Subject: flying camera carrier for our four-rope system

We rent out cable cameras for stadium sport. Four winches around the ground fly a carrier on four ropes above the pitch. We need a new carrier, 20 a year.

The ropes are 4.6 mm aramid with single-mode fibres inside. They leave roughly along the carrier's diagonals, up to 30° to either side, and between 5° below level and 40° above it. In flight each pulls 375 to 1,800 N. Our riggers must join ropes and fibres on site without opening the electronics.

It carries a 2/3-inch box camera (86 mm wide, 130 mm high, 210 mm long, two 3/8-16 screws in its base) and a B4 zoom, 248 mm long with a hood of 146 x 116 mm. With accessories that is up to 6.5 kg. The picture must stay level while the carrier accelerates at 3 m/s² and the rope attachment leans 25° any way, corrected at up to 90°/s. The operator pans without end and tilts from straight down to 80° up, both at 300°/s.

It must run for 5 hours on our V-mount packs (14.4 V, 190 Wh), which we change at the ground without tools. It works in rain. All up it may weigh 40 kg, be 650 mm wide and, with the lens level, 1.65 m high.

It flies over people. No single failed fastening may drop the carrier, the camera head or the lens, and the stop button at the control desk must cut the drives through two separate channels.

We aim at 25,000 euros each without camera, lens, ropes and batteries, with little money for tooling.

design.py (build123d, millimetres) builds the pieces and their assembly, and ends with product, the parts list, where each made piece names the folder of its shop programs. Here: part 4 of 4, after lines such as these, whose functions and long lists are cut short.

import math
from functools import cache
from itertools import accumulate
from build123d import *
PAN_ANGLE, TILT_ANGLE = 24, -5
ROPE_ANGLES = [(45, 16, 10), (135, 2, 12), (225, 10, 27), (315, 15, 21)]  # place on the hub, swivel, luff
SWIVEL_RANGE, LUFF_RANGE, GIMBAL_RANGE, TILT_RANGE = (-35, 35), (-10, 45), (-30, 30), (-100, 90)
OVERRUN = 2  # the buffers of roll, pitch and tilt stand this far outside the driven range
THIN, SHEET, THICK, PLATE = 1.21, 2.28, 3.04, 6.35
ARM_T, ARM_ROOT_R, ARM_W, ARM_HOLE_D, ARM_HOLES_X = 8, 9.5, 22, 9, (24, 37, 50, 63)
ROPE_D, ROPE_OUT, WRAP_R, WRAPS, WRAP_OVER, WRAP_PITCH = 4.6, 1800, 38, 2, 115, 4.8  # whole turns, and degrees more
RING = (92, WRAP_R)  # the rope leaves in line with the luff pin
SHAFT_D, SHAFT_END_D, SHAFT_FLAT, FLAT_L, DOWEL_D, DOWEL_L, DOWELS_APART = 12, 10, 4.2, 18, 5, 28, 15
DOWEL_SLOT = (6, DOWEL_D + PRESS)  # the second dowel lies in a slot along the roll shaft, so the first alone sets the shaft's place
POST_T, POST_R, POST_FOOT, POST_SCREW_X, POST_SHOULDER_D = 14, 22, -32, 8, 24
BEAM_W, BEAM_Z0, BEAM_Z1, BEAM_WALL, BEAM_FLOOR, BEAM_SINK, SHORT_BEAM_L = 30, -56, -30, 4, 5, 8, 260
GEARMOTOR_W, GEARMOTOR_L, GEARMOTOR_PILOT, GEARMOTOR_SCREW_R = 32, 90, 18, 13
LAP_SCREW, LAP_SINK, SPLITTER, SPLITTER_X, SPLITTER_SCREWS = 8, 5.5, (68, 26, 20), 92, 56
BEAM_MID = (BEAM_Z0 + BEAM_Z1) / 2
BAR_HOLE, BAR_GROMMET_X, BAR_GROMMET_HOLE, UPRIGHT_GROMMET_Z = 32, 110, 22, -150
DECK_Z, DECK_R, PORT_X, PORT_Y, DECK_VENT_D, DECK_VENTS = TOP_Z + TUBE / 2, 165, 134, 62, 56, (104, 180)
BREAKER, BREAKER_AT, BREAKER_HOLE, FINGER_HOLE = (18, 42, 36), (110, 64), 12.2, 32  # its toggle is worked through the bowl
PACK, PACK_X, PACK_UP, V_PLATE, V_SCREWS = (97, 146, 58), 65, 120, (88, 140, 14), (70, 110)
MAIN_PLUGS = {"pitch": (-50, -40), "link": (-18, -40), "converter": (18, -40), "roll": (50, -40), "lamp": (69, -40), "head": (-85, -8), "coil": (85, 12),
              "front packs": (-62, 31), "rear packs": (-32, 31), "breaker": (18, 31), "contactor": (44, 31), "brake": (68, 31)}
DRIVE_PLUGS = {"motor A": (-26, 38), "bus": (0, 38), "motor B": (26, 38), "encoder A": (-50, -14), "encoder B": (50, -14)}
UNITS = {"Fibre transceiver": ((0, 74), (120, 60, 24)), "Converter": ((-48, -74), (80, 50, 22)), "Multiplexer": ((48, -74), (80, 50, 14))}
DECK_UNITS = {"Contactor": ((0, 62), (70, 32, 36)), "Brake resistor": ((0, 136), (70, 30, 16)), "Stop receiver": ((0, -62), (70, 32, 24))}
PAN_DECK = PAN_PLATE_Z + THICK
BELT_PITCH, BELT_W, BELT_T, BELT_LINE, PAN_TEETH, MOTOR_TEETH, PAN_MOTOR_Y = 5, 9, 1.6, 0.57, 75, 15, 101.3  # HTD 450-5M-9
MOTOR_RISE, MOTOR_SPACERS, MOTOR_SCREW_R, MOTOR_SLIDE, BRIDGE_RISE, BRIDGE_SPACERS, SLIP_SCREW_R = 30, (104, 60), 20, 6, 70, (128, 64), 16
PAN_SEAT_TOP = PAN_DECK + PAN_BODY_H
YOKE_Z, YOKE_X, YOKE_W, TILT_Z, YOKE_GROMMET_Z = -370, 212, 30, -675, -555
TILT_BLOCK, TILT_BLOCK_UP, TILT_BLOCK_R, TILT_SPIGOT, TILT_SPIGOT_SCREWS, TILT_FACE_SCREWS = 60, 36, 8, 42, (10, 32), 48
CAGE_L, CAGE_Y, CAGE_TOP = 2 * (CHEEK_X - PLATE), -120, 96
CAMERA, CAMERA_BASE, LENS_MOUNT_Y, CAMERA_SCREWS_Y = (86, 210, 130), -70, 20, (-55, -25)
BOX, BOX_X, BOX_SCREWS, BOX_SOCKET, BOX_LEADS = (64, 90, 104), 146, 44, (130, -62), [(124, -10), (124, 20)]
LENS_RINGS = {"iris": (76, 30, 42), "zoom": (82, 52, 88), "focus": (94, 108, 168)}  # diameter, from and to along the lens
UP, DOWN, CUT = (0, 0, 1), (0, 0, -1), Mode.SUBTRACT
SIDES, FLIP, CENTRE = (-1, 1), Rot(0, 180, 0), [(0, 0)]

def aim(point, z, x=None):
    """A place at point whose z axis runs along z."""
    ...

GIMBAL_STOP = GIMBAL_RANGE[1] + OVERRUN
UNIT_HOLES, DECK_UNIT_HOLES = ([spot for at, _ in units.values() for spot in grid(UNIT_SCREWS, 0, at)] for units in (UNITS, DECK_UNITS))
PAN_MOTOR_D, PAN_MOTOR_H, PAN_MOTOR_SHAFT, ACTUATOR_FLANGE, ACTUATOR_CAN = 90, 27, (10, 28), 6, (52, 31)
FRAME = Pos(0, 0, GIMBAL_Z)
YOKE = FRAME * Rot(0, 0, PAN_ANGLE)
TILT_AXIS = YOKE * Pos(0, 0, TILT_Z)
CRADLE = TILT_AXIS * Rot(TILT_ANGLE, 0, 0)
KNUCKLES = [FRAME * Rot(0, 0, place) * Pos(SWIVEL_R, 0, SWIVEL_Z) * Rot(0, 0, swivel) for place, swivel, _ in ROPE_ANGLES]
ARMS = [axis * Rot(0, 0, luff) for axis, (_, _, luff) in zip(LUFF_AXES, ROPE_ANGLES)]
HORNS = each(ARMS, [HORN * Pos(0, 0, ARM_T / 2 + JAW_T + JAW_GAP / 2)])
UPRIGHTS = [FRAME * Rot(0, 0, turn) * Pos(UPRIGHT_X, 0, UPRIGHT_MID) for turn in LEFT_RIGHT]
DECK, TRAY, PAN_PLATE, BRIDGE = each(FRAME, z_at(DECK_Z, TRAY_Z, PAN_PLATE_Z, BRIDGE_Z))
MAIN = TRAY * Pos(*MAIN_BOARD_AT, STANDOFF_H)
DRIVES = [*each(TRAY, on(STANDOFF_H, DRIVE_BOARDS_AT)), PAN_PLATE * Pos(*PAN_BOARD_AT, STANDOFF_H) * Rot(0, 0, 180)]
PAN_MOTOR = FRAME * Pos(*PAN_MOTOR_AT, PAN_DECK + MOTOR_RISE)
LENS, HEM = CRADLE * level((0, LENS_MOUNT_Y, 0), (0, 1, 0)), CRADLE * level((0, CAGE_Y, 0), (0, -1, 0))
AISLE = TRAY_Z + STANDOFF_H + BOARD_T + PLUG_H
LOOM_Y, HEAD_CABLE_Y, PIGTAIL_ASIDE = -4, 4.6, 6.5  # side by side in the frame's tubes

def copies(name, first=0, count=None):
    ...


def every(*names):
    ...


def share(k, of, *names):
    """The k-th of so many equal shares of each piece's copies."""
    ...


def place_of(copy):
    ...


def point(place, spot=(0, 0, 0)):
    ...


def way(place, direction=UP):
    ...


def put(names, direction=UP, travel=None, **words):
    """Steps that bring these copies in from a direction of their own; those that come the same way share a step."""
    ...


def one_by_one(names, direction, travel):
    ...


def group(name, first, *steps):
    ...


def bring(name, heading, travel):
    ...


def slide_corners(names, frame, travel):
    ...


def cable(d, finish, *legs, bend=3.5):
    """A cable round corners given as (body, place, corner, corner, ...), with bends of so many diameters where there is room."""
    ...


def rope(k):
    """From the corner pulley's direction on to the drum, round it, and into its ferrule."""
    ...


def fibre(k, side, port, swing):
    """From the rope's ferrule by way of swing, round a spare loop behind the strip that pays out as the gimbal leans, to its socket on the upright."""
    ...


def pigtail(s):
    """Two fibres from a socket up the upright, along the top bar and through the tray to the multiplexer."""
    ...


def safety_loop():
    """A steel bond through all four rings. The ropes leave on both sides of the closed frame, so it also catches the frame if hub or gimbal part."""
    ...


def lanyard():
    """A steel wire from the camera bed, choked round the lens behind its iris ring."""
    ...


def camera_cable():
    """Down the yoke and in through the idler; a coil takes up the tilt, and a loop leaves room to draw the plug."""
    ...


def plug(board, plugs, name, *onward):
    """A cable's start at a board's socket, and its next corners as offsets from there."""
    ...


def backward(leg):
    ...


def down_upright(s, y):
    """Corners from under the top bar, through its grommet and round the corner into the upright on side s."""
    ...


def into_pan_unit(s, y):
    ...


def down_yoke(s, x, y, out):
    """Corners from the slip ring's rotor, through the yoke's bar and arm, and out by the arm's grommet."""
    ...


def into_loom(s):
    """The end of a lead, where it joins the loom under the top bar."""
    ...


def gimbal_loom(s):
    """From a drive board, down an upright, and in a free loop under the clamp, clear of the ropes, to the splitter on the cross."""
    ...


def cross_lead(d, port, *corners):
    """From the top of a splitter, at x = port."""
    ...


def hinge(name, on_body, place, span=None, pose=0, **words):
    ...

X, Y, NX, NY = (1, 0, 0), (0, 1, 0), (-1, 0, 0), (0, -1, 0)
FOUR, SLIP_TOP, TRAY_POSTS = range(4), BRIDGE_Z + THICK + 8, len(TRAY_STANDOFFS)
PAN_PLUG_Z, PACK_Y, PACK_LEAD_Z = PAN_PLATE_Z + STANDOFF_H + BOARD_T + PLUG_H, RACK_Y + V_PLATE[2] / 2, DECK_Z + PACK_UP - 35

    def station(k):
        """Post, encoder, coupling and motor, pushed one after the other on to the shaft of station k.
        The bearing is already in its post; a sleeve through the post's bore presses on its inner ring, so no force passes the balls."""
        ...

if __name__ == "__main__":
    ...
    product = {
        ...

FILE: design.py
        "joints": [
            *[hinge(f"swivel {k + 1}", "hub", KNUCKLES[k], SWIVEL_RANGE, ROPE_ANGLES[k][1], moves=f"knuckle {k + 1}", holds_by="load") for k in FOUR],
            *[hinge(f"luff {k + 1}", f"knuckle {k + 1}", ARMS[k], LUFF_RANGE, ROPE_ANGLES[k][2], moves=f"arm {k + 1}", holds_by="load") for k in FOUR],
            # Combined limit: roll and pitch have their whole range while every arm is within 15 degrees of its diagonal and under 30 of luff.
            # Swung 35 toward an upright, an arm leaves 4 to 28 (drum to motor post, rope to frame). The ropes' directions follow from the winches' lengths,
            # and the control desk has to keep every arm within those 15 and 30. The pose and the show pass them by up to 5.
            hinge("roll", "hub", FRAME * aim((0, 0, 0), Y), GIMBAL_RANGE, moves="cross"),
            hinge("pitch", "cross", FRAME * aim((0, 0, 0), X), GIMBAL_RANGE, moves="frame"),
            hinge("pan", "frame", FRAME * Pos(0, 0, PAN_SEAT_TOP), moves="yoke"),
            hinge("pan motor", "frame", PAN_MOTOR),
            hinge("tilt", "yoke", TILT_AXIS * aim((0, 0, 0), X), TILT_RANGE, TILT_ANGLE, moves="cradle"),
            *[hinge(name, "cradle", LENS * Pos(0, 0, start), (-45, 45)) for name, (_, start, _) in LENS_RINGS.items()],
        ],
        "stops": [{"joint": f"luff {k + 1}", "at": end - ROPE_ANGLES[k][2], "between": [f"Rope arm-{k + 1}", f"Knuckle-{k + 1}"]} for k in FOUR for end in LUFF_RANGE] + [
            *[{"joint": "roll", "at": -s * GIMBAL_STOP, "between": ["Hub-1", stop]} for s, stop in zip(SIDES, every("Roll stop"))],
            *[{"joint": "pitch", "at": s * GIMBAL_STOP, "between": ["Clamp block-1", "Pitch stop-1"]} for s in SIDES],
            *[{"joint": "tilt", "at": end + s * OVERRUN - TILT_ANGLE, "between": ["Cheek-1", stop]} for s, end, stop in zip(SIDES, TILT_RANGE, every("Tilt stop")[::-1])]],
        "couples": [{"follows": "pan motor", "drive": "pan", "between": ["Motor pulley-1", "Pan pulley-1"], "belt": "Belt-1"}],
        # Roll and pitch each have two gearmotors, one at each end of the axis; "by" names one, and the ratings are those of the pair
        "drives": [
            {"joint": "roll", "by": ["Gearmotor-1", "Gearmotor shaft-1"], "rated": 24, "peak": 32, "speed": 110},
            {"joint": "pitch", "by": ["Gearmotor-3", "Gearmotor shaft-3"], "rated": 24, "peak": 32, "speed": 110},
            {"joint": "pan", "by": ["Pan stator-1", "Pan rotor-1"], "rated": 3.1, "peak": 6.2, "speed": 360},
            {"joint": "tilt", "by": ["Tilt actuator-1", "Actuator output-1"], "rated": 4.2, "peak": 11, "speed": 360},
            *[{"joint": name, "by": ["Lens-1", f"{name.title()} ring-1"], "rated": 0.3, "peak": 0.5, "speed": 90} for name in LENS_RINGS],
        ],
        "tools": [{"on": "Camera slide-1", "at": point(CRADLE), "payload_kg": 6.5}],
        # Supply
        #   Battery rail, 28.8 V (33.6 V charged), 30 A: two pairs of packs in series -> an ideal diode each -> the breaker, worked through the bowl.
        #   Drive rail, 28.8 V, 25.2 A peak: battery rail -> contactor -> 58 V fuses of 10, 10 and 15 A -> the three drive boards, so a drive's fault
        #     leaves link and camera alive. A relay first charges the rail through 22 ohm; the controller closes the contactor once it reads the rail full,
        #     and finds a welded contact by the same reading. From 35 V a chopper burns what braking motors feed back in the brake resistor, up to 260 W.
        #   Stop, two channels: the button at the control desk holds a contact in the fibre transceiver and, by a sender and wavelength of its own, one in the
        #     stop receiver. The first feeds the coils of contactor and relay, the second the gate supply of every bridge, by cores from the link plug;
        #     a pressed button or lost light opens both, and either alone cuts every drive.
        #   12 V, 8 A: battery rail -> 5 A fuse -> converter -> main board -> fibre transceiver and stop receiver; lamp (0.5 A fuse); and through a 5 A fuse,
        #     the head board and the slip ring (6 A) to interface box, camera and lens.
        #   5 V and 3.3 V, 0.5 A: regulators on each board, for controller, gyro, Hall sensors and encoders.
        # Loads. Each board measures two phase currents of each motor, so the two gearmotors of an axis share its torque.
        #   Pitch gearmotors (3.4 A peak) and encoder: drive board 1, which limits at 3.4 A; left loom and splitter.
        #   Roll gearmotors (3.4 A peak) and encoder: drive board 2, likewise; right loom (24 cores) and splitter, which also carry the main board's lamp output.
        #   Pan motor (6 A peak) and encoder: head board, which limits at 5.8 A, fed by the head cable in the left upright.
        #   Tilt actuator (5.6 A peak) and encoder: head board, slip ring (8 A a phase), left and right yoke cables.
        #   Video and camera control: camera -> interface box -> slip ring -> hybrid cable in the right upright -> transceiver -> multiplexer
        #     -> the sockets on the uprights, where the ropes' fibres are plugged in on site.
        #   The balanced links have no brakes, and there is no fan. The dolly hangs a little bottom-heavy, and buffers end roll, pitch and tilt.
        "cables": [
            # The ropes run on for up to 350 m over the corner pulleys to the winches; here they end in the air
            *[rope(k) for k in FOUR], safety_loop(), lanyard(), pigtail(-1), pigtail(1),
            fibre(0, 1, 1, [(40, 60, 215), (50, 20, 256)]), fibre(1, -1, 1, [(-36, 20, 256)]), fibre(2, -1, -1, [(-24, -9, 256)]), fibre(3, 1, -1, [(70, -9, 225), (115, -9, 256)]),
            *[cable(4, "red rubber", ("frame", FRAME, *[(s * (PACK_X - V_PLATE[0] / 2), t * PACK_Y, PACK_LEAD_Z) for s in SIDES])) for t in SIDES],
            cable(6, "red rubber", ("frame", FRAME, (-PACK_X - V_PLATE[0] / 2, -PACK_Y, PACK_LEAD_Z), (-PORT_X, -PACK_Y, PACK_LEAD_Z), (-PORT_X, PORT_Y, PACK_LEAD_Z),
                                    (-PORT_X, PORT_Y, DECK_Z - 24)), backward(plug(MAIN, MAIN_PLUGS, "front packs", (0, 0, 36)))),

            cable(6, "red rubber", ("frame", FRAME, (PACK_X + V_PLATE[0] / 2, PACK_Y, PACK_LEAD_Z), (PORT_X, PORT_Y, PACK_LEAD_Z), (PORT_X, PORT_Y, DECK_Z - 24)),
                  backward(plug(MAIN, MAIN_PLUGS, "rear packs", (0, 0, 50), (45, -22, 50), (110, -22, 50)))),
            cable(7, "red rubber", plug(MAIN, MAIN_PLUGS, "breaker", (0, 0, 40), (60, -10, 40)), ("frame", TRAY, (BREAKER_AT[0], 78, 64), (BREAKER_AT[0], 78, SHEET + BREAKER[2]))),
            cable(7, "red rubber", plug(MAIN, MAIN_PLUGS, "contactor", (0, 0, 28)), ("frame", DECK, (20, 96, -32), (20, 78, -30))),
            cable(3, "black rubber", plug(MAIN, MAIN_PLUGS, "coil", (11, 0, 0), (11, 0, 28)), ("frame", DECK, (60, 62, -28), (35, 62, -28))),
            cable(4, "red rubber", plug(MAIN, MAIN_PLUGS, "brake", (0, 0, 30)), ("frame", DECK, (62, 136, -8), (35, 136, -8))),
            *[cable(6, "black rubber", plug(MAIN, MAIN_PLUGS, name, (0, -30, 2)), backward(plug(board, DRIVE_PLUGS, "bus", (0, 25, 2))))
              for name, board in zip(("pitch", "roll"), DRIVES)],
            cable(4, "black rubber", plug(MAIN, MAIN_PLUGS, "converter", (0, -32, 0)), ("frame", TRAY, (10, 5, -14), (-40, -25, -14), (-40, -49, -14))),
            cable(5, "black rubber", plug(MAIN, MAIN_PLUGS, "link", (0, -34, 0)), ("frame", TRAY, (-18, 9, -16), (-18, 44, -16))),
            cable(2, "yellow plastic", ("frame", TRAY, (70, -49, -7), (70, -20, -7), (45, 20, -12), (45, 44, -12))),
            # The stop receiver's fibre and lead pass under the saddle and between the drive boards
            cable(2, "yellow plastic", ("frame", TRAY, (14, -49, -7), (2, -22, -7), (2, -22, 20)), ("frame", DECK, (2, -62, -57), (2, -62, -24)), bend=6),
            cable(3, "black rubber", plug(MAIN, MAIN_PLUGS, "link", (16, -30, 4)), ("frame", DECK, (-2, -62, -57), (-2, -62, -24))),
            cable(3, "black rubber", plug(MAIN, MAIN_PLUGS, "lamp", (0, -24, 0)), into_loom(1)),
            *gimbal_loom(-1), *gimbal_loom(1),
            cross_lead(5, -SPLITTER_X - 4, (-SPLITTER_X - 4, -26, -14), (-SPLITTER_X + 8, -44, 0), (-SPLITTER_X + 19, -36, 0), (-SPLITTER_X + 19, -GEARMOTOR_W / 2, 0)),
            cross_lead(3, -SPLITTER_X - 16, (-SPLITTER_X - 16, -28, -18), (-205, -38, -12), (-205, -POST_R, 0)),
            cross_lead(5, -SPLITTER_X + 12, (-SPLITTER_X + 12, -26, -18), (-50, -48, -23), (50, -48, -23), (SPLITTER_X - 19, -44, 0), (SPLITTER_X - 19, -GEARMOTOR_W / 2, 0)),
            cross_lead(5, SPLITTER_X + 12, (SPLITTER_X + 12, -26, -14), (34, -90, -24), (34, -192, 0), (GEARMOTOR_W / 2, -192, 0)),
            cross_lead(5, SPLITTER_X - 2, (SPLITTER_X - 2, -24, -21), (SPLITTER_X - 2, 30, -24), (34, 90, -24), (34, 192, 0), (GEARMOTOR_W / 2, 192, 0)),
            cross_lead(3, SPLITTER_X - 16, (SPLITTER_X - 16, -24, -22), (SPLITTER_X - 16, 35, -24), (19, 35, -11)),
            cable(3, "black rubber", ("cross", FRAME, (SPLITTER_X - SPLITTER[0] / 2, -BEAM_W / 2 - 8, BEAM_MID), (46, -BEAM_W / 2 - 10, BEAM_MID), (42, -26, BEAM_Z0 - 3), (30, -18, BEAM_Z0 - 3))),
            cable(7, "black rubber", plug(MAIN, MAIN_PLUGS, "head", (-BAR_GROMMET_X - MAIN_PLUGS["head"][0], 0, -2)),
                  ("frame", FRAME, (-BAR_GROMMET_X, HEAD_CABLE_Y, AISLE - 4), *down_upright(-1, HEAD_CABLE_Y), *into_pan_unit(-1, HEAD_CABLE_Y), (-BAR_GROMMET_X, 0, PAN_DECK + 34),
                   (-BAR_GROMMET_X, -85, PAN_DECK + 34), (-55, -152, PAN_PLUG_Z + 10)), backward(plug(DRIVES[2], DRIVE_PLUGS, "bus", (0, 32, 0)))),
            cable(5, "black rubber", ("frame", TRAY, (-6, 44, -16), (-6, HEAD_CABLE_Y, -16), (14, HEAD_CABLE_Y, 9), (BAR_GROMMET_X, HEAD_CABLE_Y, 9)),
                  ("frame", FRAME, *down_upright(1, HEAD_CABLE_Y), *into_pan_unit(1, HEAD_CABLE_Y), (BAR_GROMMET_X, 0, SLIP_TOP), (10, 0, SLIP_TOP))),
            cable(5, "black rubber", plug(DRIVES[2], DRIVE_PLUGS, "motor A", (0, 22, 0), (-62, 10, 0)),
                  ("frame", FRAME, (88, PAN_MOTOR_Y, PAN_DECK + MOTOR_RISE - 6), (PAN_MOTOR_D / 2, PAN_MOTOR_Y, PAN_DECK + MOTOR_RISE - 3))),
            cable(6, "black rubber", plug(DRIVES[2], DRIVE_PLUGS, "motor B", (0, 22, 0), (0, 22, 46)), ("frame", FRAME, (0, -60, SLIP_TOP), (0, -10, SLIP_TOP))),
            cable(3, "black rubber", plug(DRIVES[2], DRIVE_PLUGS, "encoder A", (-14, 0, 0), (-14, 0, 52)), ("frame", BRIDGE, (0, -52, -5), (0, -TILT_BLOCK / 2, -5))),
            cable(3, "black rubber", plug(DRIVES[2], DRIVE_PLUGS, "encoder B", (14, 0, 0), (14, 0, 58)), ("frame", FRAME, (-30, 0, SLIP_TOP), (-10, 0, SLIP_TOP))),
            cable(5, "black rubber", ("yoke", YOKE, *down_yoke(-1, -3.5, 0, 247), (-247, 0, TILT_Z + ACTUATOR_CAN[0] / 2))),
            camera_cable(),
            cable(3, "black rubber", ("yoke", YOKE, *down_yoke(1, 0, 4, 244), (244, 4, TILT_Z + 62), (232, 4, TILT_Z + 46), (232, 4, TILT_Z + TILT_BLOCK / 2))),
            *[cable(5, "black rubber", ("cradle", CRADLE, (x, CAGE_Y + 2, z), (x, -155, z), (62, -222, z), (18, -222, z), (18, -198, z))) for x, z in BOX_LEADS],
            cable(4, "black rubber", ("cradle", CRADLE, (60, LENS_MOUNT_Y + 26, -12), (56, -15, -12), (CAMERA[0] / 2, -15, -12))),
        ],
        "order": [
            # The jaws are opened again on site, where each rope is wrapped round its drum and its ferrule laid in
            *[group(f"rope arm {k + 1}", share(k, 4, "Rope arm"), put(share(k, 4, "Luff bush"), UP, 6), put(share(k, 4, "Drum pin"), UP, 12),
                    put(share(k, 4, "Rope drum"), UP, 10), put(share(k, 4, "Drum screw")), put(copies("Rope jaw", 2 * k, 1), UP, 20),
                    [{"put": share(k, 4, "Rope ferrule"), "from": way(HORNS[k]), "travel": 20}], put(copies("Rope jaw", 2 * k + 1, 1), DOWN, 20),
                    put(share(k, 4, "Jaw screw")), put(share(k, 4, "Knuckle"), NX, 30), put(share(k, 4, "Swivel bush"), UP, 9),
                    put(share(k, 4, "Luff pin"), UP, 40), put(share(k, 4, "Luff washer"), UP, 14), put(share(k, 4, "Luff nut"), UP, 12)) for k in FOUR],
            *[group(f"bearing post {k + 1}", share(k, 4, "Bearing post"), put(share(k, 4, "Gimbal inner ring", "Gimbal outer ring"), DOWN, 12)) for k in FOUR],
            *[group(f"upright {k + 1}", share(k, 2, "Upright"), put(share(k, 2, "Catch nut"), UP, 16), put(share(k, 2, "Upright grommet"), UP, 8)) for k in (0, 1)],
            *[group(f"saddle {k + 1}", share(k, 2, "Saddle"), put(share(k, 2, "Saddle pin"), UP, 20)) for k in (0, 1)],
            *[group(f"gimbal drive {k + 1}", share(k, 4, "Motor post"), put(share(k, 4, "Gearmotor", "Gearmotor shaft"), UP, 36),
                    put(share(k, 4, "Gearmotor screw"))) for k in FOUR],
            *[group(f"pitch station {k + 1}", share(k, 2, "Clamp block"), put(share(k, 2, "Pitch pin"), UP, 8), put(share(k, 2, "Pin screw")), station(k + 2))
              for k in (0, 1)],
            group("cross", ["Long beam-1"], put("Short beam", DOWN, 20), put("Lap screw"), put("Pitch stop", UP, 14),
                  put("Stop nut", UP, 10), put("Roll stop", UP, 45), bring("pitch station 1", UP, 70), bring("pitch station 2", UP, 70),
                  put(share(1, 2, "Post screw")), put("Splitter", UP, 20), put("Splitter screw"), put("Cable clip", UP, 20), put("Clip screw")),
            *[group(f"rack wall {k + 1}", share(k, 2, "Rack wall"), put(share(k, 2, "Rack nut", "Plate nut"), UP, 5), put(share(k, 2, "Battery plate"), UP, 20),
                    put(share(k, 2, "Plate screw"))) for k in (0, 1)],
            group("trim", ["Rack top-1"], put("Trim bolt"), one_by_one(every("Trim weight"), UP, 38), put("Trim nut", UP, 20)),
            group("deck", ["Deck-1"], put("Deck nut", UP, 5), put(every(*DECK_UNITS), DOWN, 20), put(copies("Unit screw", len(UNIT_HOLES))), put("Tray spacer", UP, 8),
                  put(copies("Foot screw", 0, 4)), put("Deck grommet", UP, 8)),
            group("tray", ["Tray-1"], put("Tray nut", UP, 5), put(copies("Standoff", 0, TRAY_POSTS), DOWN, 12), put(every(*UNITS), DOWN, 20),
                  put(copies("Unit screw", 0, len(UNIT_HOLES))), put("Breaker", DOWN, 30), put("Breaker nut", UP, 28),
                  put(every("Main board", "Drive board"), UP, 20), put(copies("Board screw", 0, TRAY_POSTS))),
            group("bowl", ["Bowl-1"], put("Bowl grommet", UP, 8)),
            group("top", ["Crossbar-1"], slide_corners(share(0, 2, "Frame corner"), FRAME, 55), put(share(0, 2, "Bar screw")),
                  put(share(0, 2, "Bar grommet"), UP, 8), bring("deck", UP, 120), bring("rack wall 1", UP, 30), bring("rack wall 2", UP, 30),
                  put("Clamp plate", X, 160), bring("saddle 1", DOWN, 20), put("Deck bolt"), bring("trim", UP, 20), put("Rack screw"),
                  [{"put": [copy], "path": [way(place_of(copy), (0, 42, 0)), way(place_of(copy), (0, 0, 20))]} for copy in every("Battery")],
                  bring("tray", DOWN, 40), put("Tray screw"), bring("bowl", DOWN, 110), put("Hood", UP, 260), put("Thumb screw", UP, 12)),
            group("nut plate", ["Nut plate-1"], put("Neck bush", UP, 8)),
            group("yoke", ["Yoke bar-1"], bring("nut plate", way(YOKE, X), 240), put("Pan shaft", UP, 10), put("Neck screw"), slide_corners(every("Yoke corner"), YOKE, 48),
                  put(copies("Yoke screw", 0, 8)), put("Yoke arm", DOWN, 48), put(every("Drive housing", "Idler housing"), NY, 48),
                  put(copies("Yoke screw", 8)), put("Yoke grommet", UP, 8), put("Tilt stop", UP, 14)),
            group("pan plate", ["Pan plate-1"], put("Pan plate nut", UP, 5), put(copies("Standoff", TRAY_POSTS), DOWN, 12),
                  put(every("Motor spacer", "Bridge spacer"), UP, 8), put(copies("Foot screw", 4))),
            group("pan motor", ["Motor plate-1"], put(every("Pan stator", "Pan rotor"), DOWN, 32), put("Pan motor screw"), put("Motor pulley", UP, 26),
                  put("Pulley screw", UP, 10)),
            group("bridge", ["Bridge-1"], put("Bridge nut", UP, 5), put(every("Pan encoder", "Pan encoder rotor"), UP, 15), put("Pan encoder screw")),
            group("bottom", ["Crossbar-2"], slide_corners(share(1, 2, "Frame corner"), FRAME, 55), put(share(1, 2, "Bar screw")),
                  put(share(1, 2, "Bar grommet"), UP, 8), bring("pan plate", UP, 20), put("Pan housing", UP, 20), bring("saddle 2", DOWN, 20), put("Pan bolt"),
                  put("Shaft seal", DOWN, 10), *[put(share(k, 2, "Pan inner ring", "Pan outer ring"), UP, 30) for k in (0, 1)], put("Bearing cap", UP, 10),
                  put("Retainer screw"), bring("yoke", DOWN, 130), put("Key", UP, 8), put("Pan pulley", UP, 45), put("Lock nut", UP, 22),
                  put("Claw", UP, 14), put("Claw screw"),
                  bring("pan motor", Y, 60), [{"put": ["Belt-1"], "in_place": "wound"}], put(copies("Spacer screw", 0, 4)),
                  put("Head board", UP, 12), put(copies("Board screw", TRAY_POSTS)), bring("bridge", UP, 20), put(copies("Spacer screw", 4)), put(["Rotor screw-3"], UP, 24),
                  put(every("Slip ring", "Slip ring rotor"), UP, 70), put("Slip ring screw"), put("Lower dome", UP, 150), put("Dome screw")),
            group("camera", ["Camera-1"], put("Camera slide", DOWN, 10), put("Camera screw", UP, 16),
                  put(every("Lens", "Iris ring", "Zoom ring", "Focus ring", "Front glass", "Lens hood"), UP, 15)),
            {"put": ["Hub-1"]}, *put("Roll shaft", UP, 110), *put("Dowel", DOWN, 32),
            *put("Cap pin", UP, 14), *put("Hub cap", UP, 20),
            *[step for k in FOUR for step in (*bring(f"rope arm {k + 1}", way(KNUCKLES[k], X), 30), *put(share(k, 4, "Swivel pin"), UP, 40))], *put("Cap screw"),
            *put("Shim", UP, 75), *station(0), *station(1), *bring("cross", DOWN, 90), *put(share(0, 2, "Post screw")),
            *put("Lamp", UP, 14),
            *[step for k in (0, 1) for step in bring(f"upright {k + 1}", way(UPRIGHTS[k], X), 45)],
            *put("Scale strip", UP, 10), *put("Clamp cap", UP, 10), *put("Clamp screw"),
            *put(every("Strip nut", "Socket nut"), UP, 16), *put("Catch screw"), *put("Fibre socket", UP, 10), *put("Socket screw"),
            *bring("top", UP, 60), *bring("bottom", DOWN, 60), *put("Upright screw"), *put("Cross strip", DOWN, 45), *put("Strip screw", UP, 12),
            *put(every("Idler inner ring", "Idler outer ring"), DOWN, 20), *put("Idler shaft", DOWN, 48),
            *put(every("Tilt encoder", "Tilt encoder rotor"), UP, 14), *put("Tilt encoder screw"), *put(["Rotor screw-4"], UP, 24), *put("Idler bush", UP, 55),
            *put(every("Tilt actuator", "Actuator output"), UP, 42), *put("Actuator screw"),
            *put(["Cheek-1"], UP, 10), *put(["Cheek-2"], DOWN, 10), *put("Cheek screw"),
            *put("Camera bed", NY, 45), *put("Bed screw"), *put("Interface box", Y, 150), *put("Box screw"),
            *bring("camera", way(CRADLE, Y), 120), *put("Slide washer", UP, 150), *put("Slide screw", UP, 150),
            *put("Lanyard eye", UP, 150), *put("Lanyard screw", UP, 150), *put("Sleeve collar", UP, 150), *put("Top rail", UP, 25), *put("Rail screw"),
            *put("Cover hem", UP, 85), *put("Body cover", NY, 130), *put("Cover screw"),
            {"put": ["Lens sleeve-1"], "in_place": "tied"}, {"put": ["Sleeve strap-1"], "in_place": "wound"},
        ],
        "show": [
            {"move": {"pan": 130, "tilt": -25, "zoom": 35, "focus": -20}, "seconds": 1.2},
            {"move": {"roll": 16, "pan": 200, "luff 1": 14, "luff 4": 12, "luff 2": -8, "luff 3": -12, "swivel 1": -14, "swivel 3": -16}, "seconds": 1.1},
            {"move": {"roll": 0, "pitch": 16, "tilt": -85, "pan": 270, "iris": 25, "swivel 2": 14, "swivel 4": -18}, "seconds": 1.2},
            {"move": {"pitch": -10, "roll": -10, "tilt": 30, "pan": 320, "zoom": -30, "focus": 25, "luff 1": 0, "luff 4": 0, "luff 2": 12, "luff 3": 8}, "seconds": 1.3},
            {"move": {"pan": 360, **dict.fromkeys(["pitch", "roll", "tilt", *LENS_RINGS, *[f"{j} {k + 1}" for j in ("swivel", "luff") for k in FOUR]], 0)}, "seconds": 1.2},
        ],
        "tolerances": {"Roll shaft": {"features": [{"at": [s * DOWEL_SLOT[1] / 2, 0, DOWELS_APART / 2], "place": 0.01} for s in SIDES]}},
        "spec": {"grams": 30000, "size": [580, None, 1500], "volts": 28.8, "watts": 130, "run_hours": 5,
                 "loads": [{"on": f"Rope drum-{k + 1}", "newtons": 1800, "way": way(arm, X), "at": point(arm, (RING[0], 0, ARM_T / 2 + WRAP_PITCH / 2))}
                           for k, arm in enumerate(ARMS)]},
    }
